**Background**
A state railway's repair workshops load lathes, washing machines and test benches by hand with parts of up to 15 kg. It is tendering for floor-mounted six-axis robot arms to take over this work. The workshops maintain their own plant, so they must be able to service the arm without its maker. The maker plans 300 arms a year for this contract and other customers.

**Goals**
- Carry 20 kg, gripper included, with its centre of mass up to 80 mm beyond the tool face and 50 mm off centre.
- Reach 1,750 mm from the base axis to the wrist centre.
- Bear 490 N at the tool face, which is the payload at 2.5 g.
- Turn at 125°/s or more on the first three axes, 150°/s on the next two and 300°/s on the last.
- Swing through 300° at the base, and bend the wrist 100° either way.
- Repeat a position within ±0.1 mm.
- Work 16 hours a day.
- Know its position at switch-on after a month without power.

**Constraints**
- Mass: 300 kg at most, lifted whole by crane.
- The fixed base, without cable plugs, stays within a 600 mm square centred on the base axis.
- The bed plates have four M16 threads on a 336 mm square, and two 12 mm locating pins 336 mm apart, on a line 130 mm from the centre.
- The existing cabinets supply 200 V three-phase motor power, 24 V for brakes and 5 V for encoders. Their cables end in two rectangular plugs of size 16 B.
- Coolant mist and dust: IP54.
- ISO 10218-1: mechanical stops on the first three axes must halt the loaded arm from full speed. It must hold its load when power fails.
- A fitter must be able to restore the zero position with hand tools.
- Wearing parts must be catalogue items.
- The maker machines, welds, cuts sheet, paints and assembles. Foundries, forges, moulders, gear cutters, heat treaters and electronics assemblers supply it.

## Design

**What 20 kg asks of each axis**

The payload weighs 196 N. With the arm outstretched it hangs 1.78 m from the shoulder axis J2 and asks 350 N m there. The arm's own links add about 600 N m, an estimate until the castings are weighed. At the elbow J3 the load asks 196 N × 1.02 m = 200 N m, and the links about 110 more. At J4 and J5 the lever is at most 225 mm, which with the wrist's weight makes 47 N m. J6 sees 196 N × 0.05 m = 10 N m. Work of 16 hours a day means that these steady loads must lie under rated torque, not peak torque.

**Links without a balancer or a parallel rod**

I set J2 188 mm ahead of the base axis and 530 mm up. The lower arm is 760 mm long. The forearm axis lies 148 mm above J3 and runs 790 mm to the wrist centre, so the reach is 188 + 760 + √(148² + 790²) = 1,752 mm.

A parallel rod would let the J3 motor and reducer stay at the shoulder. Together they weigh 16.8 kg, and carrying them at the elbow costs J2 16.8 × 9.81 × 0.76 = 125 N m. J2 can afford that, and the rod would bring more joints and restrict the backward lean. A spring balancer loses for a similar reason: 950 N m is within reach of one motor.

**Six drives**

J1 to J3 use cycloidal reducers of ratio 121, which contain the joints' main bearings. With 80% efficiency, J2's 11.5 N m motor gives 11.5 × 121 × 0.8 = 1,113 N m against 950. Lifting at 140°/s takes 950 × 2.44 / 0.8 = 2.9 kW of its 3 kW. J3 is limited by its smaller reducer to 412 N m, against 310. J1 carries no gravity. Its 3,060 N m peak brings an estimated 235 kg m², rotor included, to full speed in 0.2 s.

The wrist needs small, light units, so J4 to J6 have strain-wave reducers of ratio 50, 100 and 50. A 2:1 belt precedes J4's. They give 76, 52 and 25 N m. J5 is the tightest, with 52 against 47.

**Wires round J1, through J4**

A hollow J1 reducer would let cables rise through the middle, but would push the motor to one side and add a gear. I keep motor, input gear and reducer in line on the axis. The harness rolls round the reducer in an energy chain on a radius of 145 mm. The chain is 58 mm wide and reaches 174 mm from the axis, inside the pedestal's wall, which is 178 mm away at the floor. Its 60 mm bend is 5.5 diameters of the thickest cable.

From the turret, a 38 mm conduit carries the trunks up the lower arm. It bows over J2 with 400 mm of loose length, where the worst lean needs 375. The wrist leads pass through J4's hollow shaft inside a plastic sleeve of 28 mm bore.

**Motors in the forearm**

All three wrist motors could sit behind the elbow and drive through nested tubes. That would fill J4's bore with shafts and bearings. Instead the J5 and J6 motors lie across the forearm and drive 9 mm toothed belts, one under each side cover. The motors add only 17 N m at J3 (1.9 kg at 0.45 m and 1.5 kg at 0.57 m). J6's drive turns the corner at the wrist through a mitre pair, so bending J5 also turns the flange by a fiftieth. The controller corrects this.

**Stopping the arm at full speed**

At J1 a steel dog under the turret meets a 30 mm pin of soft S355 in the pedestal. Struck 66 mm above its seat, the pin gives way at 355 MPa × 29.9³ / 6 / 66 = 24 kN. It absorbs an estimated 780 J by bending and is then renewed. A hard pin would pass a higher force into the castings.

J2 and J3 have polyurethane buffers: 80 × 40 mm forward and 60 × 70 mm back at J2, and two of 40 × 40 mm at J3. They act between link and link, so at the joint that stops, only the rotor's share of the blow passes through the reducer's teeth.

**Iron below the elbow, aluminium beyond it**

A kilogram at the wrist centre costs J2 15 N m; a kilogram in the base costs nothing. Pedestal, turret and lower arm are ductile iron, and the lower arm is a closed box between its hubs, with walls of about 8 mm. Elbow housing, forearm, forearm covers and wrist body are aluminium A356.

At 300 a year these shapes suit sand casting. Weldments would need many fitted plates and stress relief, and permanent dies would serve too few parts. Most of their drafted faces lean 1.5°, and faces to be machined have about 3 mm of stock. Shafts, sleeves and caps are turned from bar; flat covers, motor plates and gaskets are laser-cut. Input gears are hobbed, case-hardened and ground. Motors, reducers, belts, bearings and seals are bought.

**Mist outside, grease inside**

A V-ring closes the gap between pedestal and turret. The connector plate, battery hatch, rear lid and forearm covers sit on 1 mm rubber, squeezed to 0.8. The turret's cable box cover has none, since its room is open to the turret's well. Lip seals and O-rings keep grease from motors and belts. The turret's open well drains through two 12 mm holes below its cable grommets.

**Assembly and service**

The J1 drive is built on its mount and bolted under the turret, which is then lowered onto the pedestal, with the harness in its chain, and screwed from below. J2's drive, lower arm, elbow and finished forearm follow, then conduit, plugs and covers.

Three lithium cells sit behind a hatch between the two base sockets. Each feeds a common rail, so they are changed one at a time without losing the count. A 6 mm pin zeroes J1 and J3, and a stepped pin J2. J4 has engraved scales, J5 and J6 witness marks.

**Check against the brief**

- Payload: met by estimate on rated torque at every axis; J5 has about a tenth in hand.
- Reach: met, 1,752 mm.
- 490 N at the tool face: met in drive torque; castings and bearings to be tested. J5 needs 490 × 0.139 = 68 N m of its 107 peak, and J2 about 1,430 of 2,770. With the payload's centre at its farthest, J5 reaches its peak at 107 / 47 = 2.3 g, so the controller must keep it below that.
- Speed: met, 148, 140, 140, 173, 172 and 332°/s, against 125, 150 and 300. At 125°/s J2 needs 950 × 2.18 / 0.8 = 2.6 kW of its 3.
- Travel: met, 340° at the base and ±120° at the wrist.
- Repeatability, and reducer life at 16 hours a day: to be tested.
- Position after a month: 0.6 mA for 720 hours takes 0.43 Ah. Cell capacity is to be confirmed.
- Mass: not shown. The estimate is 290 kg against 300: 286 kg of parts and about 4 kg of cables and grease. Castings can use up those 3%, so the first arm must be weighed, and the iron ones thinned if it passes 300.
- Lifting whole by crane: missed. Two M10 eye bolts are designed for 1,450 N each in a vertical lift, where half the arm's weight is 290 × 9.81 / 2 = 1,422 N. Both stand behind the base axis, so the folded pose that balances the arm under them is to be found by test. An arm that rolls over in its slings can crush a fitter, so the turret needs a third eye ahead of that axis. Its place, and the eyes' size for slanting slings, have to be worked out.
- Base room: met. The sockets reach 272 mm from the axis, against 300.
- Bed plate: the M16 and 12 mm pin holes lie where asked. Both pin holes are round, though, and jam if the pins stand a few hundredths off 336 mm, so one must become a slot.
- Plugs and supply: met in size and voltage, with two 16 B sockets, 200 V motors, 24 V brakes and 5 V encoders. The railway must still give us its plugs' contact layout.
- IP54: to be tested.
- Stops: to be tested. The front J2 buffer's 70 kN acts 150 mm from the axis, and that 10.5 kN m also reaches J1's main bearings. J2's own bearings take most of the 70 kN, and J3's reducer has to slow the forearm and payload. The reducers' supplier must confirm all three; where he can't, a longer, softer buffer has to lower the force.
- Holding at power failure: every motor has a spring-applied brake; to be tested under load.
- Zeroing with hand tools: met for J1 to J3, missed in accuracy for the rest. Half a millimetre on J4's scale is 0.4°, so taught points need correcting after a wrist motor change. J4 to J6 must be pinned like J3, in holes whose places and play have to be worked out.
- Catalogue wearing parts: met for belts, bearings, seals and buffers; missed for the cable harness, J1 stop pin, input gears, pulleys, seal sleeves and gaskets, which are made to our drawings. The small pulleys must become stock ones with finished bores, once their room beside the seals is worked out. Will the railway accept the rest if we hand over the drawings?

Three more weak spots remain. Renewing the J1 harness means taking the arm off its bed plate, since the screws that hold the turret enter from under the pedestal, and then lifting the turret. Nobody may work under a hanging arm, so this job needs a stand, bolted to the floor and to the pedestal's foot, that leaves those screws open from below. Its height and its hold against tipping have to be worked out; until then the workshops' need to service the arm themselves is missed here. The crane must steady the turret before they are loosened, since only they tie it to the pedestal. The twelve screws behind the forearm's flange need an angled 4 mm key, which we pack with the arm. The tool face has eight M5 threads on a 57 mm circle, which isn't an ISO 9409-1 pattern, so standard grippers need an adapter. Unless the railway agrees to one, the face must be redrawn to the standard.

None of these changes is in the model below. It can't be released before the lifting, the stand, the stops, the pin slot, the wrist's zero and the pulleys are settled, and the railway has answered on the plugs, the tool face and the other made parts.

design.py (build123d, millimetres) builds the pieces and their assembly, and ends with product, the parts list, where each made piece names the folder of its shop programs. Its other words: bodies: what moves as one, the first standing still; joins: how the copies of a body hold; joints: a tree, each at 0 in the pose drawn; couples: gears, screws, belts and cables; cables: drawn only; order: each copy with the way it comes from, and how far; show: about six seconds of the product at work; stands: false if it is held, hung or bolted down; mounted: what a wall, door or bench holds; yearly: how many are made in a year; spec: the ratings, loads, sizes and flows of such a product; drives: what moves each axis; tools: tool points with their payload; tolerances: datums, sizes and fits that matter, by piece. Part 1 of 5:

FILE: design.py
"""Six-axis industrial robot arm, 20 kg payload, 1,750 mm reach to the wrist centre."""

import math
from collections import namedtuple
from functools import cache

from build123d import *


X, Y, Z, ORIGIN = Vector(1, 0, 0), Vector(0, 1, 0), Vector(0, 0, 1), Vector(0, 0, 0)

# ---- Axes. The arm reaches toward -x; its motors face -y.
J2_OUT, J2_UP = 188, 530
LOWER_ARM, J4_UP, FOREARM, HAND = 760, 148, 790, 139
BASE_TURN, LEAN, RISE, DROOP = 41, 31.5, 15, 64
# Ranges from the zero pose: arm to the front, lower arm upright, forearm square to it, wrist straight
J1_RANGE, J2_RANGE, J3_RANGE, J4_RANGE, J5_RANGE, J6_RANGE = (-170, 170), (-150, 80), (-72, 95), (-170, 170), (-120, 120), (-360, 360)
OVERRUN = 0.5  # degrees from the end of the J2 and J3 ranges to their buffers
J2 = Vector(-J2_OUT, 0, J2_UP)  # in the turret
J3 = Vector(0, 0, LOWER_ARM)  # in the lower arm
J4 = Vector(0, 0, J4_UP)  # in the elbow
J5 = Vector(-FOREARM, 0, 0)  # in the forearm

# ---- Shop practice
DRAFT, STOCK, LEAD_IN, PLAY = 1.5, 3, 0.6, 0.04
PITCH = {3: 0.5, 4: 0.7, 5: 0.8, 6: 1, 8: 1.25, 10: 1.5, 12: 1.75, 16: 2}
CLEAR = {3: 3.4, 4: 4.5, 5: 5.5, 6: 6.6, 8: 9, 10: 11, 12: 13.5, 16: 18}
TAP_DRILL = {3: 2.5, 4: 3.3, 5: 4.2, 6: 5, 8: 6.8, 10: 8.5, 12: 10.2, 16: 14}
SINK = {3: 6.5, 4: 8, 5: 10, 6: 11, 8: 15, 10: 18, 12: 20}
HEAD = {3: (5.5, 2.5), 4: (7, 3), 5: (8.5, 4), 6: (10, 5), 8: (13, 6), 10: (16, 8), 12: (18, 10), 16: (24, 14)}  # ISO 4762: across, key
WASHER = {4: (4.3, 9, 0.8), 5: (5.3, 10, 1), 6: (6.4, 12, 1.6), 8: (8.4, 16, 1.6), 12: (13, 24, 2.5)}  # ISO 7089
KEY = {10: (3, 3, 1.8), 14: (5, 5, 3), 22: (6, 6, 3.5), 35: (10, 8, 5)}  # DIN 6885: wide, high, depth in the shaft
DRILL_POINT, JIG_POINT = 140, 118
# The long cut rims of the castings are broken on the mill, and plates and covers are tumbled; neither is drawn
GASKET_SHEET, GASKET = 1, 0.8  # as cut, and as squeezed
LARGEST_BORED, MILLED_OVER = 100, 0.04  # larger seats are milled, and aimed at the middle of H8

# ---- Bought units; z runs from the motor toward the load, except in the strain-wave units
Motor = namedtuple("Motor", "square flange body brake length spigot spigot_h circle screw shaft shaft_l key_l cap")
MOTOR_J1 = Motor(180, 18, 138, 162, 208, 114.3, 6, 200, 12, 35, 65, 40, 74)
MOTOR_J2 = Motor(130, 12, 122, 152, 192, 110, 6, 145, 8, 22, 55, 28, 78)
MOTOR_J3 = MOTOR_J2._replace(body=91, brake=121, length=161)
MOTOR_400 = Motor(60, 7, 68, 110, 137, 50, 3, 70, 5, 14, 30, 10, 58)
MOTOR_200 = MOTOR_400._replace(body=49, brake=91, length=118)
Cycloid = namedtuple("Cycloid", "flange spigot output seat top case length circle screw out_circle out_screw out_spread dowel_circle")
RV_125 = Cycloid(221, 186, 160, 28, 50, 60, 80, 204, 10, 130, 12, 21, 92)
RV_40 = Cycloid(190, 160, 140, 20, 40, 46, 65, 175, 8, 114, 10, 20, 84)
RV_RATIO, RV_PINS, RV_BORE = 121, 40, 40
MODULE, SUN_TEETH, CRANK_TEETH, GEAR_FACE, GEAR_SUNK, BACKLASH = 1, 18, 54, 12, 8, 0.08
CRANK_OUT, CRANK_D = MODULE * (SUN_TEETH + CRANK_TEETH) / 2, 20
Wave = namedtuple("Wave", "flange body output boss front seat length circle screw out_circle out_screw out_depth dowel_circle")
WAVE_32 = Wave(142, 115, 113, 14, 20, 32, 55, 132, 5, 100, 5, 10, 100)  # the hollow-shaft unit, from the output face inward
WAVE_20 = Wave(93, 72, 46, 6, 25, 32, 32, 82, 5, 32, 6, 9, 39)
WAVE_RECESS, WAVE_RECESS_DEEP, WAVE_CAP_CIRCLE, GENERATOR = 52, 7, 62, (13, 24)
HOLLOW_D, HOLLOW_BORE, HOLLOW_END, HOLLOW_CIRCLE = 48, 35, 77, 41.5
J4_RATIO, J5_RATIO, J6_RATIO = 50, 100, 50
Bearing = namedtuple("Bearing", "bore outside width land")
B6800, B6902, B6808 = Bearing(10, 19, 5, 12.9), Bearing(15, 28, 7, 19.2), Bearing(40, 52, 7, 43.8)
SEAL_18, SEAL_36, SEAL_50 = (18, 30, 7), (36, 52, 7), (50, 68, 8)
OUTPUT_DOWEL, CASE_DOWEL, WRIST_DOWEL, ZERO_PIN = 10, 8, 4, 6  # a dowel is two diameters long, and half of it is pressed in
# The dowels are diamond pins: the spigot beside each centres the part, and the pin only clocks it, with 0.09 to spare each way along the radius
DIAMOND_LAND, DIAMOND_FLANK, DOWEL_POSITION = 0.2, 30, 0.05  # the land's width is a share of the diameter
# A pin is pressed in up to its head, which a blind hole then shuts in
SHANK, DOWEL_ROOM = {10: (8, 0.02), 8: (6, 0.015), 4: (3, 0.01)}, 0.4  # for each head: the shank, and its oversize (p6)
# Buffers of solid polyurethane between two steel plates. Each takes an overrun at full speed with 20 kg, rotor and gravity included, within 40% of its rubber's height
#   J2 forward: 460 J in 5 degrees, 13 mm, 70 kN, 2.7 J/cm3.  J2 back: 545 J in 7.5 degrees, 25 mm, 44 kN, 3.0 J/cm3.  J3, either way: 155 J in 6.5 degrees, 14 mm, 22 kN, 3.4 J/cm3.
# They act between link and link, so only the rotor's share passes through a reducer's teeth: 1.6 kN m at J2 and 1.0 at J3
Buffer = namedtuple("Buffer", "d high plate stud stud_l")
FRONT_BUFFER, REAR_BUFFER, J3_BUFFER = Buffer(80, 40, 3, 12, 14), Buffer(60, 70, 3, 12, 14), Buffer(40, 40, 2, 8, 10)
SCALE_L, SCALE_W, SCALE_T, SCALE_SUNK = 20, 8, 0.8, 0.8  # the zero scales, each on a milled flat
BELT_PITCH, BELT_LINE, BELT_WIDE, BELT_BACK = 5, 0.57, 9, 1.6  # HTD 5M
SMALL_TEETH, LARGE_TEETH = 24, 48
GROOVE_DEEP, GROOVE_R, TIP_R, TIPS_APART = 2.2, 1.6, 0.5, 4.24  # pulley groove H5M of ISO 13050: a round bottom, flared flanks, rounded tips
J4_CENTRES, J5_CENTRES, J6_CENTRES = 108.3, 340, 222.5  # belts of 400, 800 and 565
MITRE_MODULE, MITRE_TEETH, MITRE_BORE, MITRE_BACK, MITRE_HUB, MITRE_SET = 1.5, 20, 10, 28, 22, 23


# ---- Modelling helpers
Seat = namedtuple("Seat", "note way floor d depth fit inner", defaults=(False, 0))  # round pocket or ring face
Pocket = namedtuple("Pocket", "note way floor w h r depth")
Skim = namedtuple("Skim", "note way floor w h depth")  # a face that is open all round
Holes = namedtuple("Holes", "note way mouths d depth tapped through sink jig cone reamed", defaults=(False, True, 0, False, 0, False))  # sink: (screw, depth) of a counterbore; cone: across a countersink


def tapped(note, way, mouths, size, depth, through=False, jig=False):
    return Holes(note, way, mouths, size, depth, True, through, 0, jig)


def reamed(note, way, mouths, size, depth, through=False, jig=False):
    return Holes(note, way, mouths, size, depth, through=through, jig=jig, reamed=True)


def dowel_hole(way, mouths, size, jig=False):
    return reamed("dowel", way, mouths, SHANK[size][0], size + 1, jig=jig)


def facing(way, at=ORIGIN):
    """The plane at a point whose z looks along way."""
    across = Y if abs(way.X) > 0.7 else X
    return Plane(at, x_dir=across - way * across.dot(way), z_dir=way)


def stand(way, at=ORIGIN, turn=0):
    return facing(way, at).location * Rot(0, 0, turn)


def polar(r, angle, z=0):
    return Vector(r * math.cos(math.radians(angle)), r * math.sin(math.radians(angle)), z)


def evenly(count, first=0):
    return [first + k * 360 / count for k in range(count)]


def grouped(count, first, spread):
    return [a + s for a in evenly(count, first) for s in (-spread, 0, spread)]


def circle(place, d, angles, z=0):
    """The points of a bolt circle about a place's z."""
    return [(place * Pos(polar(d / 2, a, z))).position for a in angles]


def grid(way, at, w, h):
    return [facing(way, at).from_local_coords((u * w / 2, v * h / 2, 0)) for u, v in ((1, 1), (-1, 1), (-1, -1), (1, -1))]


def corners(points):
    """The corner circles (x, y, radius; negative where hollow) of an anticlockwise polygon of (x, y, radius)."""
    circles = []
    for a, b, c in zip(points[-1:] + points[:-1], points, points[1:] + points[:1]):
        p, r = Vector(b[:2]), b[2] if len(b) > 2 else 0
        u, v = (Vector(a[:2]) - p).normalized(), (Vector(c[:2]) - p).normalized()
        centre = p + (u + v).normalized() * r / math.sin(math.radians(u.get_angle(v)) / 2) if r else p
        circles.append((centre.X, centre.Y, r if v.cross(u).Z > 0 else -r))
    return circles


def box(x0, x1, y0, y1, r):
    return corners([(x0, y0, r), (x1, y0, r), (x1, y1, r), (x0, y1, r)])


def runs(circles, inset=0):
    """The straight runs (from, to, outward normal) of a cord laid anticlockwise round circles."""
    found = []
    for a, b in zip(circles, circles[1:] + circles[:1]):
        p, q = Vector(a[:2]), Vector(b[:2])
        angle = math.atan2(q.Y - p.Y, q.X - p.X) - math.acos((a[2] - b[2]) / (q - p).length)
        out = Vector(math.cos(angle), math.sin(angle))
        found.append((p + out * (a[2] - inset), q + out * (b[2] - inset), out))
    return found


def outline(circles, inset=0):
    lines, edges = runs(circles, inset), []
    for (p, q, out), (after, _, _) in zip(lines, lines[1:] + lines[:1]):
        edges.append(Edge.make_line(p, q))
        if (after - q).length > 1e-6:
            edges.append(Edge.make_tangent_arc(q, Z.cross(out), after))
    return Wire(edges)


def prism(circles, plane, low, high, inset=0):
    return Solid.extrude(plane.offset(low) * Face(outline(circles, inset)), plane.z_dir * (high - low))


def slab(circles, plane, low, high, rounds=(0, 0), parting=0, inset=0):
    """An outline raised from low to high, drafted away from the parting, with its end edges rounded."""
    levels = sorted({low, high, min(max(parting, low), high)})
    widest = min(abs(h - parting) for h in levels)
    solid = Solid.make_loft([plane.offset(h) * outline(circles, inset + (abs(h - parting) - widest) * math.tan(math.radians(DRAFT))) for h in levels], ruled=True)
    for r, end in zip(rounds, (0, -1)):
        if r:
            solid = solid.fillet(r, solid.faces().sort_by(Axis(plane.origin, plane.z_dir))[end].edges())
    return solid


def spun(profile, way=Z, at=ORIGIN):
    """A solid of revolution from (radius, height, corner radius) points."""
    area = sum(a[0] * b[1] - b[0] * a[1] for a, b in zip(profile, profile[1:] + profile[:1]))
    section = Plane.XZ * Face(outline(corners(profile if area > 0 else profile[::-1])))
    return facing(way, at) * Solid.revolve(section, 360, Axis.Z)


def rod(d, low, high, way=Z, at=ORIGIN, bore=0):
    return spun([(bore / 2, low), (d / 2, low), (d / 2, high), (bore / 2, high)], way, at)


def boss(d, low, high, way, at, r=2):
    """A round pad with draft and a rounded rim."""
    return spun([(0, low), (d / 2 + (high - low) * math.tan(math.radians(2 * DRAFT)), low), (d / 2, high, r), (0, high)], way, at)


def gable(way, at, pull, angle=DRAFT, reach=400):
    """The room beyond a face that stands square to the parting: two slopes that meet in a ridge at the point, for draft."""
    drop = reach * math.tan(math.radians(angle))
    return prism(corners([(0, 0), (-drop, -reach), (reach, -reach), (reach, reach), (-drop, reach)]), Plane(at, x_dir=way, z_dir=way.cross(pull)), -reach, reach)


def buffer_hole(b, way, at, widest_y):
    """The thread for a buffer on the flank of a slab that is drafted along y."""
    slope = math.tan(math.radians(DRAFT))
    return tapped("stop buffer", (way + Y * slope).normalized(), [at - way * (at.Y - widest_y) * slope], b.stud, b.stud_l + 1.5 * PITCH[b.stud], jig=True)


def hole_profile(f):
    point = lambda d: d / 2 / math.tan(math.radians((JIG_POINT if f.jig else DRILL_POINT) / 2))
    top = [(0, 0.5), (SINK[f.sink[0]] / 2, 0.5), (SINK[f.sink[0]] / 2, -f.sink[1]), (f.d / 2, -f.sink[1])] if f.sink else [(0, 0.5), (f.d / 2, 0.5)]
    if f.cone:
        top = [(0, 0), (f.cone / 2, 0), (f.d / 2, (f.d - f.cone) / 2)]
    if f.tapped:
        core, deep = TAP_DRILL[f.d], drilled_depth(f)
        return top + [(f.d / 2, -tapped_depth(f)), (core / 2, -tapped_depth(f)), (core / 2, -deep), (0, -deep - point(core))]
    return top + [(f.d / 2, -drilled_depth(f)), (0, -drilled_depth(f) - point(f.d))]


def tapped_depth(f):
    return f.depth + 2 * PITCH[f.d] * f.through


def drilled_depth(f):
    return tapped_depth(f) + 2.5 * PITCH[f.d] if f.tapped else f.depth + 0.5 * f.through + 1.5 * f.reamed


def seat_radius(f):
    return (f.d + MILLED_OVER * (f.fit and f.d > LARGEST_BORED)) / 2


def machine(features):
    """Cuts seats, pockets, faces and holes out of the part that is being built."""
    for f in features:
        if isinstance(f, Seat):
            r = seat_radius(f)
            mouth = [(r, f.depth - LEAD_IN), (r + LEAD_IN, f.depth)] if f.fit else [(r, f.depth)]
            tools = [spun([(f.inner / 2, 0), (r, 0), *mouth, (f.inner / 2, f.depth)], f.way, f.floor)]
        elif isinstance(f, Holes):
            tools = [spun(hole_profile(f), f.way, p) for p in f.mouths]
        else:
            tools = [prism(box(-f.w / 2, f.w / 2, -f.h / 2, f.h / 2, getattr(f, "r", 0)), facing(f.way, f.floor), 0, f.depth)]
        add(tools, mode=Mode.SUBTRACT)


SIDE = Plane.XZ  # x to the rear, y up, z toward the motors' side
END = Plane.YZ


def rim(part, way):
    """The edges round the flat face that lies furthest along way."""
    return part.faces().filter_by(Plane(ORIGIN, z_dir=way)).sort_by(Axis(ORIGIN, way))[-1].outer_wire().edges()


# ---- Where the units sit, each in its link
J1_MOTOR_Z, J1_UNIT_Z = 210, 135
J2_MOTOR_Y, J2_UNIT_Y = -23, 0
J3_MOTOR_Y, J3_UNIT_Y = -46, 9
J4_OUTPUT_X, J4_MOTOR_X = -205, -97
J5_OUTPUT_Y, J6_OUTPUT = 28, 119
J1_MOTOR, J1_UNIT, J1_OUTPUT = stand(-Z, Z * J1_MOTOR_Z), stand(-Z, Z * J1_UNIT_Z), stand(-Z, Z * J1_UNIT_Z, 180)
J2_MOTOR, J2_UNIT, J2_OUTPUT = stand(Y, J2 + Y * J2_MOTOR_Y), stand(Y, J2 + Y * J2_UNIT_Y), stand(Y, Y * J2_UNIT_Y, 30)
J3_MOTOR, J3_UNIT, J3_OUTPUT = stand(Y, Y * J3_MOTOR_Y), stand(Y, Y * J3_UNIT_Y), stand(Y, J3 + Y * J3_UNIT_Y, 90)
J4_UNIT, J4_OUTPUT = stand(X, J4 + X * J4_OUTPUT_X), stand(X, X * J4_OUTPUT_X)
J4_MOTOR = stand(-X, J4 + Vector(J4_MOTOR_X, -J4_CENTRES, 0), 90)
J5_UNIT, J5_OUTPUT = stand(-Y, J5 - Y * J5_OUTPUT_Y), stand(-Y, -Y * J5_OUTPUT_Y)
J6_UNIT = stand(X, -X * J6_OUTPUT)
CORNERS, TWELVE, SIX, EIGHT = evenly(4, 45), evenly(12, 15), evenly(6, 30), evenly(8, 22.5)
J4_GROUPS = grouped(4, 45, 18)


def motor_seat(m, way, face, seal, wall):
    """Spigot, lip seal and screw holes for a motor whose flange lies on face. The input gear's way is bored with the reducer's seat, and the rest is set out from it."""
    spigot = m.spigot_h + 0.5
    sealed = spigot + seal[2] + 1
    return [Seat("input gear way", -way, face - way * (sealed - 1), seal[1] - 8, wall - sealed + 1, True),
            Seat("motor spigot", way, face - way * spigot, m.spigot, spigot, True),
            Seat("lip seal", way, face - way * sealed, seal[1], seal[2] + 1, True),
            tapped("motor screws", way, circle(stand(way, face), m.circle, CORNERS), m.screw, 1.5 * m.screw + 1.5)]


def output_seat(u, place, recess, mouth, under):
    """Recess, screw holes and dowel hole for a cycloidal unit's output; the screws' heads bear under behind its face."""
    # The face is bedded in liquid sealant, which keeps the grease from the screw holes and isn't drawn
    way = Plane(place).z_dir
    return [Seat("reducer output", -way, place.position + way * u.length, u.output, recess, True),
            Holes("output screws", way, circle(place, u.out_circle, grouped(3, 60, u.out_spread), u.length + mouth), CLEAR[u.out_screw], mouth, sink=(u.out_screw, mouth - under)),
            dowel_hole(-way, circle(place, u.dowel_circle, [60], u.length), OUTPUT_DOWEL)]


# ---- Pedestal: the harness loops round the J1 reducer inside it
FOOT, FOOT_H, FOOT_R, ANCHORS, ANCHOR_GRIP = 386, 28, 24, 336, 25
DRUM_R, DRUM_TOP, DRUM_WALL, FLOOR_LOW, FLOOR_HIGH = 192, 186, 11, 10, 24
J1_PAD_R, J1_PAD_LOW, J1_RECESS, J1_GRIP = 96, 22, 7, 22
INLET_W, INLET_H, INLET_X, INLET_Y, INLET_Z, WINDOW = 214, 152, -26, 236, 88, (172, 92)
INLET_AT = Vector(INLET_X, INLET_Y, INLET_Z)
INLET_SCREWS = [INLET_AT + Vector(x, 0, z) for x in (-95, 0, 95) for z in (-52, 52)]
J1_ZERO, J1_PIN_R, J1_PIN_ANGLE = 90, 212, 100  # at its zero the turret stands turned so far on the pedestal, and a pin drops through its ring
# The J1 stop is a soft steel pin that yields at 24 kN and hardens to 34. The 780 J of the outstretched arm and the rotor at full speed bend it 23 degrees, in 7 degrees of J1;
# it is then renewed. Its seat has 28 of wall toward both ways of turning, and stays elastic
STOP_R, STOP_ANGLE, STOP_D, STOP_FOOT, STOP_SEAT, STOP_TOP, STOP_SLEEVE = 214, 60, 30, 30, 90, 175, (36, 25)
STOP, STOP_BOSS_X, STOP_BOSS_Y = polar(STOP_R, STOP_ANGLE), 152, 230
STOP_SCREW_HOLE = tapped("stop pin screw", Y, [Vector(STOP.X, STOP_BOSS_Y, STOP_FOOT + 15)], 8, STOP_BOSS_Y - STOP.Y - STOP_D / 2, True, True)
J1_FACE = J1_UNIT_Z - RV_125.length
J1_OUTPUT_CUTS = output_seat(RV_125, J1_OUTPUT, J1_RECESS, J1_FACE - J1_PAD_LOW + 1, J1_GRIP)
# Grease goes in at the nipple over the J1 reducer, and leaves under a crank gear, by a gallery in a rib under the floor
OUTLET, GALLERY_D, GALLERY_RIB, GALLERY_MOUTH = Vector(-58, 0, 12), 12, 30, DRUM_R + 3.5
GALLERY_PLUG = tapped("grease outlet", -X, [Vector(-GALLERY_MOUTH, 0, OUTLET.Z)], 16, 20, jig=True)
GREASE_WAYS = [Holes("grease outlet", Z, [Vector(OUTLET.X, 0, J1_FACE)], 10, J1_FACE - OUTLET.Z, through=False), GALLERY_PLUG,
               Holes("grease gallery", -X, GALLERY_PLUG.mouths, GALLERY_D, GALLERY_MOUTH + OUTLET.X + 2, through=False, jig=True)]
ANCHOR_HOLES = Holes("anchor bolts", Z, grid(Z, Z * ANCHOR_GRIP, ANCHORS, ANCHORS), CLEAR[16], ANCHOR_GRIP, jig=True)
SITE_PINS = reamed("locating pins of the site", -Z, [Vector(s * ANCHORS / 2, -130, 0) for s in (1, -1)], 12, 14)
INLET_HOLES = tapped("connector plate", Y, INLET_SCREWS, 5, 10)
DRAINS = tapped("drain plugs", Z, circle(Pos(0, 0, FLOOR_HIGH), 270, SIX), 8, FLOOR_HIGH - FLOOR_LOW + 1, True, True)
V_RING_D, V_RING_WIDE, V_RING_HIGH, V_RING_Z = 372, 6.5, 8, DRUM_TOP - 4  # seat of a V-ring 375 L
EARTH_HOLES = tapped("earth screws", Z, [Vector(30, 124, FLOOR_HIGH), Vector(-118, 222, INLET_H)], 5, 8.5, jig=True)  # for the harness and for the site's bond
# The harness rolls in a rotary energy chain, which has one end on the pedestal's floor and the other under the turret
CHAIN_R, CHAIN_BEND, CHAIN_W, CHAIN_H, CHAIN_WINDOW, CHAIN_TAB, CHAIN_ENDS = 145, 60, 58, 18, (52, 13), 3.5, (178, 128)
CHAIN_SCREWS = [Vector(15, s * 15, 0) for s in (1, -1)]
CHAIN_TOP = FLOOR_HIGH + 2 * CHAIN_BEND + CHAIN_H
CHAIN_FIXED, CHAIN_MOVING = (Rot(0, 0, a) * Pos(CHAIN_R, 0, z) * Rot(turn, 0, 0) for a, z, turn in zip(CHAIN_ENDS, (FLOOR_HIGH, CHAIN_TOP), (0, 180)))
CHAIN_FIXED_HOLES = tapped("energy chain", Z, [(CHAIN_FIXED * Pos(p)).position for p in CHAIN_SCREWS], 5, 10, jig=True)
CHAIN_SPACER = (5.3, 10, 28)
SERVICE_ANGLE, SERVICE_Z = 140, 165
SERVICE_HOLE = Holes("way to the J1 grease nipple", polar(1, SERVICE_ANGLE), [polar(DRUM_R + 0.5, SERVICE_ANGLE, SERVICE_Z)], 20, DRUM_WALL + 3, jig=True)
PEDESTAL_SCALE = Vector(0, SCALE_SUNK - DRUM_R - 0.6, 155)
PEDESTAL_CUTS = [
    Skim("foot", -Z, Y * 20, FOOT + 20, FOOT + 60, STOCK + 1), SITE_PINS,
    Seat("rim", Z, Z * DRUM_TOP, 2 * DRUM_R + 8, STOCK + 1, inner=2 * DRUM_R - 40),
    Seat("reducer pad", Z, Z * (J1_FACE + J1_RECESS), 2 * J1_PAD_R + 8, STOCK + 1),
    *J1_OUTPUT_CUTS, *GREASE_WAYS, reamed("zero pin", Z, [polar(J1_PIN_R, J1_PIN_ANGLE, INLET_H)], ZERO_PIN, 10),
    *[Seat("anchor spot face", Z, p, 30, FOOT_H + 1.5 - ANCHOR_GRIP) for p in ANCHOR_HOLES.mouths], ANCHOR_HOLES, DRAINS, EARTH_HOLES, CHAIN_FIXED_HOLES, SERVICE_HOLE,
    Skim("connector face", Y, Vector(INLET_X, INLET_Y, INLET_H / 2), INLET_W + 20, INLET_H + 20, 12), INLET_HOLES,
    Holes("stop pin", Z, [STOP + Z * STOP_SEAT], STOP_D, STOP_SEAT - STOP_FOOT, through=False, jig=True), STOP_SCREW_HOLE,
    Pocket("flat for the zero scale", -Y, PEDESTAL_SCALE, SCALE_L + 6, SCALE_W + 4, 4.2, 2)]


@cache
def pedestal_body():
    lean, parting = DRUM_TOP * math.tan(math.radians(1.1)), J1_PAD_LOW
    with BuildPart() as body:
        add(spun([(0, -STOCK), (DRUM_R + lean - 1, -STOCK), (DRUM_R + lean - 0.3, parting), (DRUM_R, DRUM_TOP + STOCK), (0, DRUM_TOP + STOCK)]))
        add(slab(box(-FOOT / 2, FOOT / 2, -FOOT / 2, FOOT / 2, FOOT_R), Plane.XY, -STOCK, FOOT_H, (0, 4), parting))
        blend = spun([(DRUM_R, FOOT_H - 2), (DRUM_R + 14, FOOT_H - 2), (DRUM_R + 14, FOOT_H - 0.2), (DRUM_R + lean - 0.3, FOOT_H + 0.2, 7), (DRUM_R + lean - 1, FOOT_H + 12), (DRUM_R, FOOT_H + 12)])
        add(blend & slab(box(-FOOT / 2, FOOT / 2, -FOOT / 2, FOOT / 2, FOOT_R), Plane.XY, 0, FOOT_H + 20, inset=3.5))
        add(slab(box(INLET_X - INLET_W / 2 - 4, INLET_X + INLET_W / 2 + 4, 100, INLET_Y + 5.5, 10), Plane.XY, -STOCK, INLET_H, (0, 4), parting))
        add(slab(box(40, STOP_BOSS_X, 90, STOP_BOSS_Y + 0.6, 36), Plane.XY, -STOCK, STOP_SEAT, (0, 4), parting))
        add([boss(2 * (DRUM_R - DRUM_WALL) - 30, -STOCK - 1, FLOOR_LOW - 0.4, Z, ORIGIN, 10), boss(RV_125.output - 2, 0, parting - 0.4, Z, ORIGIN, 4)], mode=Mode.SUBTRACT)
        add(slab(box(-DRUM_R + 8, OUTLET.X + 16, -GALLERY_RIB / 2, GALLERY_RIB / 2, 10), Plane.XY, 2, parting, (4, 0), parting))
    return body.part


@cache
def pedestal_cores():
    w, h = WINDOW
    inner, pad = DRUM_R - DRUM_WALL, J1_FACE + J1_RECESS + STOCK
    with BuildPart() as room:
        add(spun([(0, pad), (J1_PAD_R, pad, 3), (J1_PAD_R + 2, FLOOR_HIGH, 8), (inner - 3, FLOOR_HIGH, 4), (inner + 0.5, DRUM_TOP + 5), (0, DRUM_TOP + 5)]))
        add(slab(box(-w / 2, w / 2, -h / 2, h / 2, 12), facing(Y, Vector(INLET_X, 0, INLET_Z)), 120, INLET_Y + 40, parting=INLET_Y + 40))
    return [room.part]


def make_pedestal():
    with BuildPart() as pedestal:
        add(pedestal_body())
        add(pedestal_cores(), mode=Mode.SUBTRACT)
        machine(PEDESTAL_CUTS)
        add(rod(2 * DRUM_R + 8, V_RING_Z, DRUM_TOP, bore=V_RING_D), mode=Mode.SUBTRACT)
    return pedestal.part


# ---- Turret
RING_R, RING_LOW, RING_HIGH, TURRET_R, TURRET_WALL = 230, 178, 200, 191, 11
UNDERSIDE, TURRET_FLOOR, LEDGE, SHOULDER_TOP, DECK_LOW, DECK = 190, 204, 236, 297, 343, 375
CHEEK_Y, UPRIGHT_NEAR, UPRIGHT_FAR, J2_HOUSING_R, J2_BOSS_D = -135, -18, 59, 125, 178
WELL, WELL_REAR, FAR_WALL_Y, FAR_WALL_TOP = 104, 112, 120, 430
FAR_WALL_R, FAR_WALL_BLEND = 40, 12  # the far wall braces the upright, and its rounded front runs into it with a fillet
PAD_AT, PAD_SIZE, PAD_HOLES = Vector(-42, -138, 313), (132, 104), (102, 80)
BAY_AT, BAY_SIZE, BAY_TOP = Vector(5, 194, 305), (196, 156), 385  # cable box on the far side
BAY_SCREWS = [BAY_AT + Vector(x, 0, z) for x in (-88, 0, 88) for z in (-71, 71)]
LOWER_SOCKET, SOCKET_CIRCLE, SOCKET_BORE = Vector(-62, 156, BAY_TOP), 56, 30
EYES = [Vector(58, -120, 384), Vector(82, 152, BAY_TOP)]
MOUNT_SPIGOT, MOUNT_CIRCLE = 236, 262
HARNESS_HOLES, HARNESS_BORE, HARNESS_BOSS_TOP = [Vector(x, 159, UNDERSIDE) for x in (-21, 21)], 34, 226  # one for the power cables, one for the encoders'
GUTTER, DRAIN_ANGLES, DRAIN_D = TURRET_FLOOR + 1, (30, 120), 12  # the open well drains by a gutter, well below the harness grommet
RING_CIRCLE, DOG_ANGLE, DOG_SPIGOT, DOG_SUNK = 416, STOP_ANGLE - J1_ZERO + 180, 22, 6
DOG_AT, RING_SCALE = polar(STOP_R, DOG_ANGLE, RING_LOW + DOG_SUNK), Vector(SCALE_SUNK - RING_R, 0, RING_LOW + 5)
J2_PIN_X, J2_PIN_Z, NOTCH_W = 7, 140, 20  # at the zero a stepped pin fills the notch in the turret's lug and enters the lower arm
# Leaning forward, the lower arm's front flank meets a buffer in a seat on the far wall; leaning back, a pad on its rear flank meets one on a tower over that wall
ARM_FORWARD, ARM_BACK = (Pos(J2) * Rot(0, angle, 0) for angle in (J2_RANGE[0] - OVERRUN, J2_RANGE[1] + OVERRUN))
FRONT_FLANK, REAR_PAD, REAR_PAD_SIZE, REAR_PAD_TILT = Vector(-114, 110, 150), Vector(39, 134, 187), (40, 40), 5.5  # in the lower arm; the pad lies square to its buffer at half stroke
FRONT_STOP = Plane(ARM_FORWARD * Pos(FRONT_FLANK - X * FRONT_BUFFER.high))
FRONT_STOP_HOLE = buffer_hole(FRONT_BUFFER, FRONT_STOP.x_dir, FRONT_STOP.origin, FRONT_FLANK.Y)
REAR_STOP, TOWER_Y, TOWER_FOOT = (ARM_BACK * Pos(REAR_PAD)).position - Z * (REAR_BUFFER.high + 1), (100, 168), (-22, 46)
REAR_STOP_HOLE = buffer_hole(REAR_BUFFER, Z, REAR_STOP, TOWER_Y[0])
BAY_EARTH_HOLE = tapped("earth screw", Y, [Vector(40, FAR_WALL_Y, 310)], 5, 8.5, jig=True)
CHAIN_MOVING_HOLES = tapped("energy chain", -Z, [(CHAIN_MOVING * Pos(p)).position + Z * (UNDERSIDE - CHAIN_TOP) for p in CHAIN_SCREWS], 5, 10)
J2_CASE_DOWEL = dowel_hole(Y, circle(J2_UNIT, RV_125.circle, [0], RV_125.seat), CASE_DOWEL)
MOUNT_DOWEL = dowel_hole(-Z, [polar(MOUNT_CIRCLE / 2, 0, UNDERSIDE)], CASE_DOWEL)
J2_CASE_HOLES = tapped("reducer case", Y, circle(J2_UNIT, RV_125.circle, TWELVE, RV_125.seat), RV_125.screw, 21)
J2_MOTOR_CUTS = motor_seat(MOTOR_J2, -Y, J2_MOTOR.position, SEAL_36, 19)
MOUNT_HOLES = tapped("J1 mount", -Z, circle(Pos(0, 0, UNDERSIDE), MOUNT_CIRCLE, TWELVE), 10, 16.5)
DOG_HOLE = tapped("stop dog", -Z, [DOG_AT], 12, RING_HIGH + 2 - DOG_AT.Z, True)
BAY_HOLES = tapped("cable box cover", Y, BAY_SCREWS, 5, 9.5)
LOWER_SOCKET_HOLES = tapped("conduit socket", Z, circle(Pos(LOWER_SOCKET), SOCKET_CIRCLE, CORNERS), 4, 8.5, jig=True)
J2_PLUG_HOLE = tapped("grease outlet", -Y, [J2_MOTOR.position - Z * 77], 8, 20, True)
TURRET_CUTS = [
    Seat("ring", -Z, Z * RING_LOW, 2 * RING_R + 14, 12, inner=2 * DRUM_R - 6),
    Seat("labyrinth over the pedestal", -Z, Z * UNDERSIDE, 2 * DRUM_R + 6, UNDERSIDE - RING_LOW),
    Seat("J1 mount", -Z, Z * (UNDERSIDE + 30), MOUNT_SPIGOT, 30, True), MOUNT_HOLES, MOUNT_DOWEL, CHAIN_MOVING_HOLES,
    Seat("stop dog", -Z, DOG_AT, DOG_SPIGOT, DOG_SUNK, True), DOG_HOLE,
    Seat("way out for the stop pin", -Z, polar(STOP_R, 45, RING_HIGH + 8), STOP_D + 4, RING_HIGH + 8 - RING_LOW),
    reamed("zero pin", -Z, [polar(J1_PIN_R, J1_PIN_ANGLE - J1_ZERO, RING_LOW)], ZERO_PIN, RING_HIGH + 2 - RING_LOW, True),
    Pocket("flat for the zero scale", -Z, RING_SCALE + Vector(-11, 0, 6), 22, 60, 10.5, 11),
    *[Seat("harness way", -Z, p + Z * (HARNESS_BOSS_TOP + 2 - UNDERSIDE), HARNESS_BORE, HARNESS_BOSS_TOP + 2 - UNDERSIDE, True) for p in HARNESS_HOLES],
    *[Holes("drain", polar(1, a), [polar(TURRET_R + 10, a, GUTTER + DRAIN_D / 2 - 0.5)], DRAIN_D, TURRET_WALL + 17, jig=True) for a in DRAIN_ANGLES],
    tapped("zone dogs", -Z, circle(Pos(0, 0, RING_LOW), RING_CIRCLE, [a for a in evenly(12) if not 50 < a <= DOG_ANGLE]), 8, RING_HIGH - RING_LOW + 4, True),
    Seat("reducer flange", Y, J2_UNIT.position + Y * RV_125.seat, RV_125.flange + 3, UPRIGHT_FAR - RV_125.seat + 1),
    Seat("reducer spigot", Y, J2_UNIT.position - Y * 4, RV_125.spigot, RV_125.seat + 4, True), J2_CASE_HOLES, J2_CASE_DOWEL,
    Pocket("zero notch", -Y, J2 + Vector(J2_PIN_X, UPRIGHT_FAR, J2_PIN_Z + 8), NOTCH_W, NOTCH_W + 16, 9, UPRIGHT_FAR - 26), FRONT_STOP_HOLE, REAR_STOP_HOLE,
    Skim("cable box", Y, BAY_AT, BAY_SIZE[0] + 20, BAY_SIZE[1] + 20, STOCK + 1), BAY_HOLES,
    *[Pocket(note, Y, Vector(p.X - 2, FAR_WALL_Y + 1, BAY_TOP + 13), w, 26, 11, BAY_AT.Y - FAR_WALL_Y) for note, p, w in (("conduit socket seat", LOWER_SOCKET, SOCKET_CIRCLE + 24), ("eye bolt seat", EYES[1] + X * 8, 60))], BAY_EARTH_HOLE,
    Seat("motor face", -Y, J2_MOTOR.position, J2_BOSS_D + 6, STOCK + 1), *J2_MOTOR_CUTS, J2_PLUG_HOLE,
    Skim("equipment pad", -Y, PAD_AT, PAD_SIZE[0] + 10, PAD_SIZE[1] + 10, STOCK + 1),
    tapped("equipment pad", -Y, grid(-Y, PAD_AT, *PAD_HOLES), 8, 14, True), tapped("cable clip", -Y, [Vector(62, CHEEK_Y, 349)], 3, 6),
    Pocket("eye bolt seat", -Y, EYES[0] + Vector(0, 23, 12), 48, 24, 11, 42),
    Holes("conduit way", Z, [LOWER_SOCKET], 25, 24, jig=True), LOWER_SOCKET_HOLES,
    tapped("eye bolts", Z, EYES, 10, 24, True, True)]


@cache
def turret_body():
    upright = [(J2.X, J2.Z, J2_HOUSING_R), (-148, 270, 30), (100, 270, 30), (117, 300, 12), (66, DECK - 12, 12), (-78, DECK + 26, -26)]
    cheek = prism(corners([(-200, LEDGE - 16), (CHEEK_Y, LEDGE, 16), (CHEEK_Y, 450), (-200, 450)]), END, -300, 300)
    with BuildPart() as tower:
        add(slab(upright, SIDE, -UPRIGHT_FAR, 5 - CHEEK_Y, (5, 0)))
        sweep = corners([(-160, DECK), (-118, DECK + 2, 40), (-34, DECK + 14, 46), (-27, 490, 100), (UPRIGHT_NEAR, 550, 100), (UPRIGHT_NEAR, 700), (-160, 700)])
        add(prism(sweep, END, -400, -40), mode=Mode.SUBTRACT)
        near = [e for e in tower.edges() if e.center().Y < -10 and e.center().Z > DECK + 1.9 and e.center().X < -150 and abs(e.tangent_at(0.5).X) < 0.999]
        near += [e for e in tower.edges() if abs(e.center().Y - UPRIGHT_NEAR) < 0.01 and e.center().Z > 560 and e not in near]
        fillet(near, 11)
        scoop = [(J2.X, J2.Z, J2_HOUSING_R - 21), (-192, DECK + 24, 25), (-60, DECK + 24, 25)]
        add(slab(scoop, SIDE, 0.4 - UPRIGHT_NEAR, 150, (14, 0), 150, -3), mode=Mode.SUBTRACT)
        add([cheek, prism(corners([(-160, 200), (-20, 200), (-36, DECK_LOW - 4, 45), (-160, DECK_LOW)]), END, -300, -110)], mode=Mode.SUBTRACT)
    with BuildPart() as drum:
        add(rod(2 * TURRET_R, RING_LOW, DECK_LOW + 8))
        add(cheek, mode=Mode.SUBTRACT)
        fillet([e for e in drum.edges() if e.center().Y < CHEEK_Y + 1 and LEDGE - 20 < e.center().Z < DECK_LOW and abs(math.hypot(e.center().X, e.center().Y) - TURRET_R) < 0.1], 12)
        add(prism(corners([(-200, SHOULDER_TOP - 5), (0, SHOULDER_TOP), (200, SHOULDER_TOP - 5), (200, 400), (-200, 400)]), END, 60, 250), mode=Mode.SUBTRACT)
        add(prism(corners([(50, SHOULDER_TOP - 1.25), (200, SHOULDER_TOP - 5), (200, 400), (50, 400)]), END, -250, 70), mode=Mode.SUBTRACT)
        fillet([e for e in drum.edges().filter_by(GeomType.ELLIPSE) if abs(e.center().Z - SHOULDER_TOP) < 6], 9)
    with BuildPart() as ring:
        top = RING_HIGH + 2
        add(spun([(0, RING_LOW - 14), (RING_R, RING_LOW - 14), (RING_R, top, 4), (TURRET_R - 1, top, 12), (TURRET_R - 2, top + 16), (0, top + 16)]).rotate(Axis(Z * top, X), -1))
        split(bisect_by=facing(Z, Z * (RING_LOW - 5.8)).rotated((1, 0, 0)))
        split(bisect_by=facing(Y))
        mirror(about=SIDE)
    with BuildPart() as body:
        add([drum.part, tower.part, ring.part])
        add(slab(corners([(-116, 270, 8), (128, 270, 8), (128, 350, 12), (68, FAR_WALL_TOP, 12), (-116, FAR_WALL_TOP - 8, FAR_WALL_R)]), SIDE, -FAR_WALL_Y, -2, (5, 0)))
        fillet([e for e in body.edges(Select.NEW) if abs(e.center().Y - UPRIGHT_FAR) < 0.01 and e.center().X < -WELL], FAR_WALL_BLEND)
        w, h = BAY_SIZE
        add(slab(box(BAY_AT.X - w / 2, BAY_AT.X + w / 2, BAY_AT.Z - h / 2, BAY_TOP + 1, 10), SIDE, -BAY_AT.Y - STOCK, 10 - FAR_WALL_Y, inset=-2.5))
        add(boss(J2_BOSS_D, 0, STOCK - J2_MOTOR_Y, -Y, J2, 4))
        w, h = PAD_SIZE
        add(slab(box(-w / 2, w / 2, -h / 2, h / 2, 14), facing(-Y, PAD_AT), -8, STOCK - 1, parting=-8))
        add(slab(box(EYES[0].X - 17, EYES[0].X + 17, DECK - 30, EYES[0].Z + 2, 5), SIDE, WELL - 6, -CHEEK_Y - 0.5, (0, 3)))
        add(slab(box(-38, 37, 112, 151, 3), facing(-Y, J2), -UPRIGHT_FAR + 4, -28, (1.5, 1.5)))
        reach = FRONT_BUFFER.d / 2 + 3
        low, high = (FRONT_STOP.from_local_coords((3, 0, s * reach)) for s in (1, -1))
        add(slab(corners([(low.X, 270, 5), (-WELL + 20, 270, 5), (-WELL + 20, high.Z, 5), (high.X, high.Z, 5), (low.X, low.Z, 5)]), SIDE, -FRONT_FLANK.Y - reach, -50, (2, 0)))
        seat = Plane(FRONT_STOP_HOLE.mouths[0], x_dir=FRONT_STOP.z_dir.cross(FRONT_STOP_HOLE.way), z_dir=FRONT_STOP_HOLE.way)
        add(prism([(0, 0, reach + 2), (150, 0, reach + 6)], seat, 0, FRONT_BUFFER.high), mode=Mode.SUBTRACT)
        (front, rear), half = TOWER_FOOT, REAR_BUFFER.d / 2 + 4
        post = [(front, BAY_TOP - 8, 3), (rear, BAY_TOP - 8, 3), (REAR_STOP.X + half, REAR_STOP.Z, 3), (REAR_STOP.X - half, REAR_STOP.Z, 3), (REAR_STOP.X - half, REAR_STOP.Z - 14, 6), (front, BAY_TOP + 32, 6)]
        add(slab(corners(post), SIDE, -TOWER_Y[1], -TOWER_Y[0], (2, 0)))
        add(slab(corners([(-192, 396, 5), (-162, 396, 5), (-156, 436, 5), (-198, 436, 5)]), SIDE, 10, 23, (0, 3)))
    return body.part

@cache
def turret_cores():
    inner = TURRET_R - TURRET_WALL
    w, h = BAY_SIZE
    with BuildPart() as room:
        add(spun([(0, TURRET_FLOOR + 12), (MOUNT_CIRCLE / 2 + 11, TURRET_FLOOR + 12, 4), (MOUNT_CIRCLE / 2 + 15, GUTTER, 4), (inner, GUTTER, 6), (inner - 3, DECK - 14, 8), (0, DECK - 14)]))
        add(prism(corners([(-200, 190), (200, 190), (200, SHOULDER_TOP - 16), (112, SHOULDER_TOP - 16, 8), (62, DECK), (-200, DECK)]), SIDE, -200, 200), mode=Mode.INTERSECT)
        steps = [(-200, 190), (200, 190), (200, SHOULDER_TOP - 16), (UPRIGHT_FAR - 20, SHOULDER_TOP - 16, 8), (UPRIGHT_FAR - 20, DECK), (CHEEK_Y + TURRET_WALL, DECK), (CHEEK_Y + TURRET_WALL, LEDGE - 12, 8), (-200, LEDGE - 38)]
        add(prism(corners(steps), END, -200, 200), mode=Mode.INTERSECT)
        add(slab([(p.X, p.Y, HARNESS_BORE / 2 + 7) for p in HARNESS_HOLES], Plane.XY, TURRET_FLOOR, HARNESS_BOSS_TOP, (0, 2)), mode=Mode.SUBTRACT)
        add([slab(box(105, 155, -8, 8, 4), Plane.XY.rotated((0, 0, a)), GUTTER + 3, GUTTER + 20, (3, 0), GUTTER + 20) for a in DRAIN_ANGLES])
        add(slab(box(-WELL, WELL_REAR, -WELL, WELL, 52), Plane.XY, 240, FAR_WALL_TOP + 18, (0, 30), 340))
        add(slab(box(60, RING_R, -52, 52, 12), Plane.XY, 236, DECK + 20, (8, 0), DECK + 20))
        add([boss(MOUNT_SPIGOT - 2 * STOCK - 4, RING_LOW, TURRET_FLOOR + 20, Z, ORIGIN), boss(2 * DRUM_R - 1, RING_LOW - 10, UNDERSIDE - STOCK, Z, ORIGIN, 3)])
        add(slab(box(-w / 2 + 20, w / 2 - 38, -h / 2 + 19, h / 2 - 12, 10), facing(-Y, BAY_AT), -35, BAY_AT.Y - FAR_WALL_Y, (0, 5), -35))
        add(slab(box(-9, 43, 241, 272, 10), END, -RING_R, -160, parting=-RING_R))
    with BuildPart() as bore:
        add(spun([(0, -35 + J2_MOTOR_Y), (18, -35 + J2_MOTOR_Y), (19, -1), (RV_125.spigot / 2 - STOCK - 1, -1, 4), (RV_125.spigot / 2 - STOCK, RV_125.seat + STOCK),
                  (RV_125.flange / 2 - STOCK, RV_125.seat + STOCK, 3), (RV_125.flange / 2 - STOCK + 2, UPRIGHT_FAR + 30), (0, UPRIGHT_FAR + 30)], Y, J2))
    return [room.part, bore.part]


def make_turret():
    with BuildPart() as turret:
        add(turret_body())
        add(turret_cores(), mode=Mode.SUBTRACT)
        machine(TURRET_CUTS)
    return turret.part


# ---- Lower arm: a box section bowed forward, open toward the far side at both hubs
ARM_HUB_Y, ARM_NEAR, ARM_FAR, ARM_RIM, ARM_WALL = 62, 70, 160, 108, 8
ARM_FOOT_R, ARM_HEAD_R, BOX_FROM, BOX_TO = 116, 102, 145, 515
FOOT_FLOOR, HEAD_FLOOR, STEP_Y = 101, 96, 105
ARM_OUTLINE = [(0, 0, ARM_FOOT_R), (141, 230, -130), (246, 512, -231), (0, LOWER_ARM, ARM_HEAD_R), (178, 530, 300), (-1111, 290, -1000)]
ARM_PARTING = -95
# The box's roof follows the flanks down toward both hubs, and its mouths run out into them in wide radii
MOUTH_R, MOUTH_L, ROOF_DROP, FOOT_MOUTH_X, HEAD_MOUTH_X = 45, 70, (17, 11), -106.5, -113
MOUTHS = [[(FOOT_MOUTH_X, BOX_FROM, MOUTH_R), (FOOT_MOUTH_X, BOX_FROM - MOUTH_L, 5), (81, BOX_FROM - MOUTH_L, 5), (32, BOX_FROM, MOUTH_R)],
          [(HEAD_MOUTH_X, BOX_TO, MOUTH_R), (4, BOX_TO, MOUTH_R), (17, BOX_TO + MOUTH_L, 5), (HEAD_MOUTH_X, BOX_TO + MOUTH_L, 5)]]
DIMPLES, DIMPLE_D, DIMPLE_DEEP = [Vector(-80, ARM_NEAR, 540), Vector(-21, ARM_NEAR, 540)], 46, 24
CLAMP_AT, CLAMP_SPAN, CONDUIT_D = Vector(-36, STEP_Y, 628), 66, 38
J2_OUTPUT_CUTS = output_seat(RV_125, J2_OUTPUT, J2_UNIT_Y + RV_125.length - ARM_HUB_Y, FOOT_FLOOR + 1 - J2_UNIT_Y - RV_125.length, 15)
J3_OUTPUT_CUTS = output_seat(RV_40, J3_OUTPUT, J3_UNIT_Y + RV_40.length - ARM_HUB_Y, HEAD_FLOOR + 1 - J3_UNIT_Y - RV_40.length, 20)
CLAMP_HOLES = tapped("conduit clamp", Y, [CLAMP_AT + X * s * CLAMP_SPAN / 2 for s in (1, -1)], 6, 10, jig=True)
NIPPLE_HOLES = [tapped("grease inlet", Y, [at + Y * y], 6, deep, True, True) for at, y, deep in ((ORIGIN, FOOT_FLOOR, 21), (J3, HEAD_FLOOR, 22))]
J3_PIN_R, J3_PIN_ANGLES = 111, (7, 27)  # a pin through the elbow's lug enters the first hole at the zero, and the second 20 degrees above it
J3_PINS = [Vector(0, 0, -J3_PIN_R).rotate(Axis.Y, a) for a in J3_PIN_ANGLES]
ZERO_PINS = reamed("zero pins", -Y, [p + Y * (ARM_NEAR - 6) for p in (Vector(J2_PIN_X, 0, J2_PIN_Z), *(J3 + p for p in J3_PINS))], ZERO_PIN, STEP_Y - ARM_NEAR + 7, True, True)
ARM_SCALE = J3 + Vector(SCALE_SUNK + 2.3 - ARM_HEAD_R, ARM_HUB_Y + 5, 0)
# Swung down, a buffer sunk in the elbow's front meets the horn on the lower arm; swung up, one on the elbow's rear lug meets the block.
# At the buffers' 22 kN the roots of horn and block bear 170 and 200 MPa, and the iron yields at 320
ELBOW_DOWN, ELBOW_UP = Pos(J3) * Rot(0, J3_RANGE[0] - OVERRUN, 0), Pos(J3) * Rot(0, J3_RANGE[1] + OVERRUN, 0)
J3_STOP_Y, J3_STOP_LAP, BLOCK_REAR, BLOCK_Z, HORN_D = 39, 10, -3, 624, 30
ELBOW_FRONT, NOTCH_DEEP, NOTCH_HALF, NOTCH_MOUTH = (Vector(-168, 0, 98), Vector(-80, 0, 4)), 38, 25, 70
FRONT_WAY = Y.cross(ELBOW_FRONT[1] - ELBOW_FRONT[0]).normalized()
NOTCH = Plane(0.52 * ELBOW_FRONT[0] + 0.48 * ELBOW_FRONT[1] - FRONT_WAY * NOTCH_DEEP, x_dir=FRONT_WAY, z_dir=-Y)
DOWN_STOP_HOLE = buffer_hole(J3_BUFFER, FRONT_WAY, NOTCH.origin + Y * J3_STOP_Y, NOTCH_MOUTH)
HORN_AT = (ELBOW_DOWN * Pos(DOWN_STOP_HOLE.mouths[0] + DOWN_STOP_HOLE.way * J3_BUFFER.high + FRONT_WAY * (HORN_D / 2 + 1.2) + NOTCH.y_dir * 4)).position  # central on the buffer at half stroke
REAR_PAD_FACE = Plane(Vector(REAR_PAD.X, 0, REAR_PAD.Z), x_dir=X.rotate(Axis.Y, REAR_PAD_TILT), z_dir=-Y)
LOWER_ARM_CUTS = [
    *[f for seat, *holes in (J2_OUTPUT_CUTS, J3_OUTPUT_CUTS) for f in (seat, *(h._replace(jig=True) for h in holes))], *NIPPLE_HOLES, CLAMP_HOLES, ZERO_PINS,
    Pocket("flat for the zero scale", -Y, ARM_SCALE + Vector(-7, 4.5, 0), 14, 40, 6.5, 9.5)]


@cache
def lower_arm_body():
    with BuildPart() as body:
        add(slab(ARM_OUTLINE, SIDE, -ARM_FAR, -ARM_NEAR, (9, 11), ARM_PARTING))
        add(prism(corners([(ARM_RIM, -150), (200, -150), (200, BOX_FROM + 70), (ARM_FAR + 2, BOX_FROM + 5), (ARM_RIM, 10, 120)]), END, -200, 200), mode=Mode.SUBTRACT)
        add(prism(corners([(ARM_FAR + 2, BOX_TO - 8), (200, BOX_TO - 8), (200, 900), (ARM_RIM - 4, 900), (ARM_RIM - 4, 735, 200)]), END, -200, 200), mode=Mode.SUBTRACT)
        for at, r, u, face in ((ORIGIN, ARM_FOOT_R, RV_125, J2_UNIT_Y), (J3, ARM_HEAD_R, RV_40, J3_UNIT_Y)):
            add(boss(2 * r - 5, ARM_PARTING + 9, -ARM_HUB_Y, -Y, at))
            add(boss(u.output - 2 * STOCK - 2, ARM_HUB_Y - STOCK - 1, face + u.length - STOCK, Y, at, 3), mode=Mode.SUBTRACT)
        add([boss(DIMPLE_D - 3, -3, DIMPLE_DEEP, Y, at, 8) for at in DIMPLES], mode=Mode.SUBTRACT)
        for pocket in ([(-95, 574, 8), (-58, 574, 8), (-58, 622, 8), (-90, 622, 8)], [(-42, 574, 8), (-2, 574, 8), (6, 612, 8), (-42, 604, 8)]):
            add(slab(corners(pocket), SIDE, -ARM_NEAR - 14, 2 - ARM_NEAR, (5, 0)), mode=Mode.SUBTRACT)
        add(slab(box(BLOCK_REAR - 34, BLOCK_REAR, BLOCK_Z - 9, BLOCK_Z + 9, 4), SIDE, -ARM_NEAR - 16, J3_STOP_LAP - J3_STOP_Y, (0, 2), ARM_PARTING))
        add(boss(HORN_D, HORN_AT.Y - ARM_NEAR - 16, J3_STOP_LAP, -Y, HORN_AT))
        long, wide = REAR_PAD_SIZE
        add(slab(corners([(-30, -long / 2, 2), (0, -long / 2, 3), (0, long / 2, 3), (-38, long / 2 + 12, 2)]), REAR_PAD_FACE, -REAR_PAD.Y - wide / 2, wide / 2 - REAR_PAD.Y, (1.5, 1.5)))
        add([boss(17, -9, 0, -Y, p) for p in ZERO_PINS.mouths])
        add(slab(box(-70, -40, 128, 176, 13), SIDE, -ARM_NEAR - 3, 8 - ARM_NEAR, (0, 4), ARM_PARTING))
    return body.part


@cache
def lower_arm_cores():
    floor, ceiling = ARM_NEAR + ARM_WALL + 1, ARM_FAR - ARM_WALL
    with BuildPart() as roof:
        low, high = BOX_FROM - MOUTH_R, BOX_TO + MOUTH_R
        add(prism(corners([(190, low), (190, high), (ceiling - ROOF_DROP[1], high), (ceiling, BOX_TO - 5), (ceiling, BOX_FROM + 5), (ceiling - ROOF_DROP[0], low)]), END, -200, 200))
        add([slab(corners(mouth), SIDE, -195, -STEP_Y, parting=-195) for mouth in MOUTHS], mode=Mode.SUBTRACT)
        fillet([e for e in roof.edges(Select.NEW) if e.bounding_box().max.Y < ceiling], 3)
    with BuildPart() as room:
        add(slab(ARM_OUTLINE, SIDE, -ARM_FAR - 25, -ARM_NEAR - ARM_WALL, parting=-ARM_FAR - 25, inset=ARM_WALL + 0.5))
        add(roof.part, mode=Mode.SUBTRACT)
        way = [(FOOT_FLOOR, -150), (190, -150), (190, 900), (HEAD_FLOOR, 900), (HEAD_FLOOR, 668, 4), (STEP_Y, 662, 4),
               (STEP_Y, BOX_TO - 8, 10), (floor, BOX_TO - 40, 20), (floor, BOX_FROM + 20, 20), (FOOT_FLOOR, BOX_FROM - 35, 20)]
        add(prism(corners(way), END, -200, 200), mode=Mode.INTERSECT)
        add(slab(box(-38, 20, -REAR_PAD_SIZE[0] / 2 - 4, REAR_PAD_SIZE[0] / 2 + 4, 10), REAR_PAD_FACE, -ARM_FAR, -ARM_NEAR), mode=Mode.SUBTRACT)  # thickens the wall behind the stop pad
    return [room.part]


def make_lower_arm():
    with BuildPart() as arm:
        add(lower_arm_body())
        add(lower_arm_cores(), mode=Mode.SUBTRACT)
        machine(LOWER_ARM_CUTS)
    return arm.part


# ---- Elbow housing
ELBOW_R, ELBOW_NEAR, ELBOW_FAR, ELBOW_WALL = 104, -80, 59, 7
BOX_FRONT, BOX_REAR, BOX_LOW, BOX_TOP, REAR_TOP, BOX_NEAR = -150, 124, 84, 205, 195, -62
J4_R, J4_FRONT = 74.5, -195
LID_AT, LID_SIZE, LID_SCREWS, LID_T = Vector(BOX_REAR, -1.5, 139), (127, 116), (107, 96), 8
CASE_Y, CASE_FRONT, CASE_REAR, CASE_OUT, CASE_HALF, CASE_ROOM, CASE_SCREW_Z = -63, -147, -107, -142, 50, 34, 42
BELT_WINDOW_X, BELT_WINDOW_W = -123, 24
# A bulkhead and a shelf shut the J4 belt and its pulley off from the leads; only the cable sleeve passes through
BULKHEAD, SHELF, SLEEVE_WAY = (-110, -104), (95, 102), 40
# Behind the lid, two lugs carry the connector bracket and a third the earth screw
LUG_X, LUG_W, LUG_APART, BRACKET_Y, BRACKET_FOOT_Y, EARTH_LUG_Y = BOX_REAR - 10, 20, 58, 2, 18, -24
BRACKET_HOLES = tapped("connector bracket", X, [Vector(LUG_X, BRACKET_FOOT_Y, LID_AT.Z + s * LUG_APART / 2) for s in (1, -1)], 5, 10)
ELBOW_EARTH_HOLE = tapped("earth screw", X, [Vector(LUG_X, EARTH_LUG_Y, LID_AT.Z - LUG_APART / 2)], 5, 8.5)
CASE_SCREW_X, UPPER_SOCKET, LEAD_HOLE, LEAD_D = -135, Vector(-92, 61, J4_UP), Vector(-100, BOX_NEAR, 71), 28
TOP_PADS = [(Vector(-134, y, 224), 30) for y in (-43, 40)] + [(Vector(62, y, 216), 20) for y in (-43, 40)]
J3_CASE_HOLES = tapped("reducer case", Y, circle(J3_UNIT, RV_40.circle, TWELVE, RV_40.seat), RV_40.screw, 17)
J3_MOTOR_CUTS = motor_seat(MOTOR_J3, -Y, J3_MOTOR.position, SEAL_36, 19)
J3_PLUG_HOLE = tapped("grease outlet and vent", -Y, [J3_MOTOR.position + Vector(0, 1 - STOCK, z) for z in (-72, 72)], 8, 22, True, True)
ELBOW_PIN = reamed("zero pin", -Y, [J3_PINS[0] + Y * 33], ZERO_PIN, 24, True, True)
J3_CASE_DOWEL = dowel_hole(Y, circle(J3_UNIT, RV_40.circle, [0], RV_40.seat), CASE_DOWEL)
REAR_LUG = Plane(ELBOW_UP.inverse() * Pos(BLOCK_REAR + J3_BUFFER.high - 2.4, 0, BLOCK_Z))
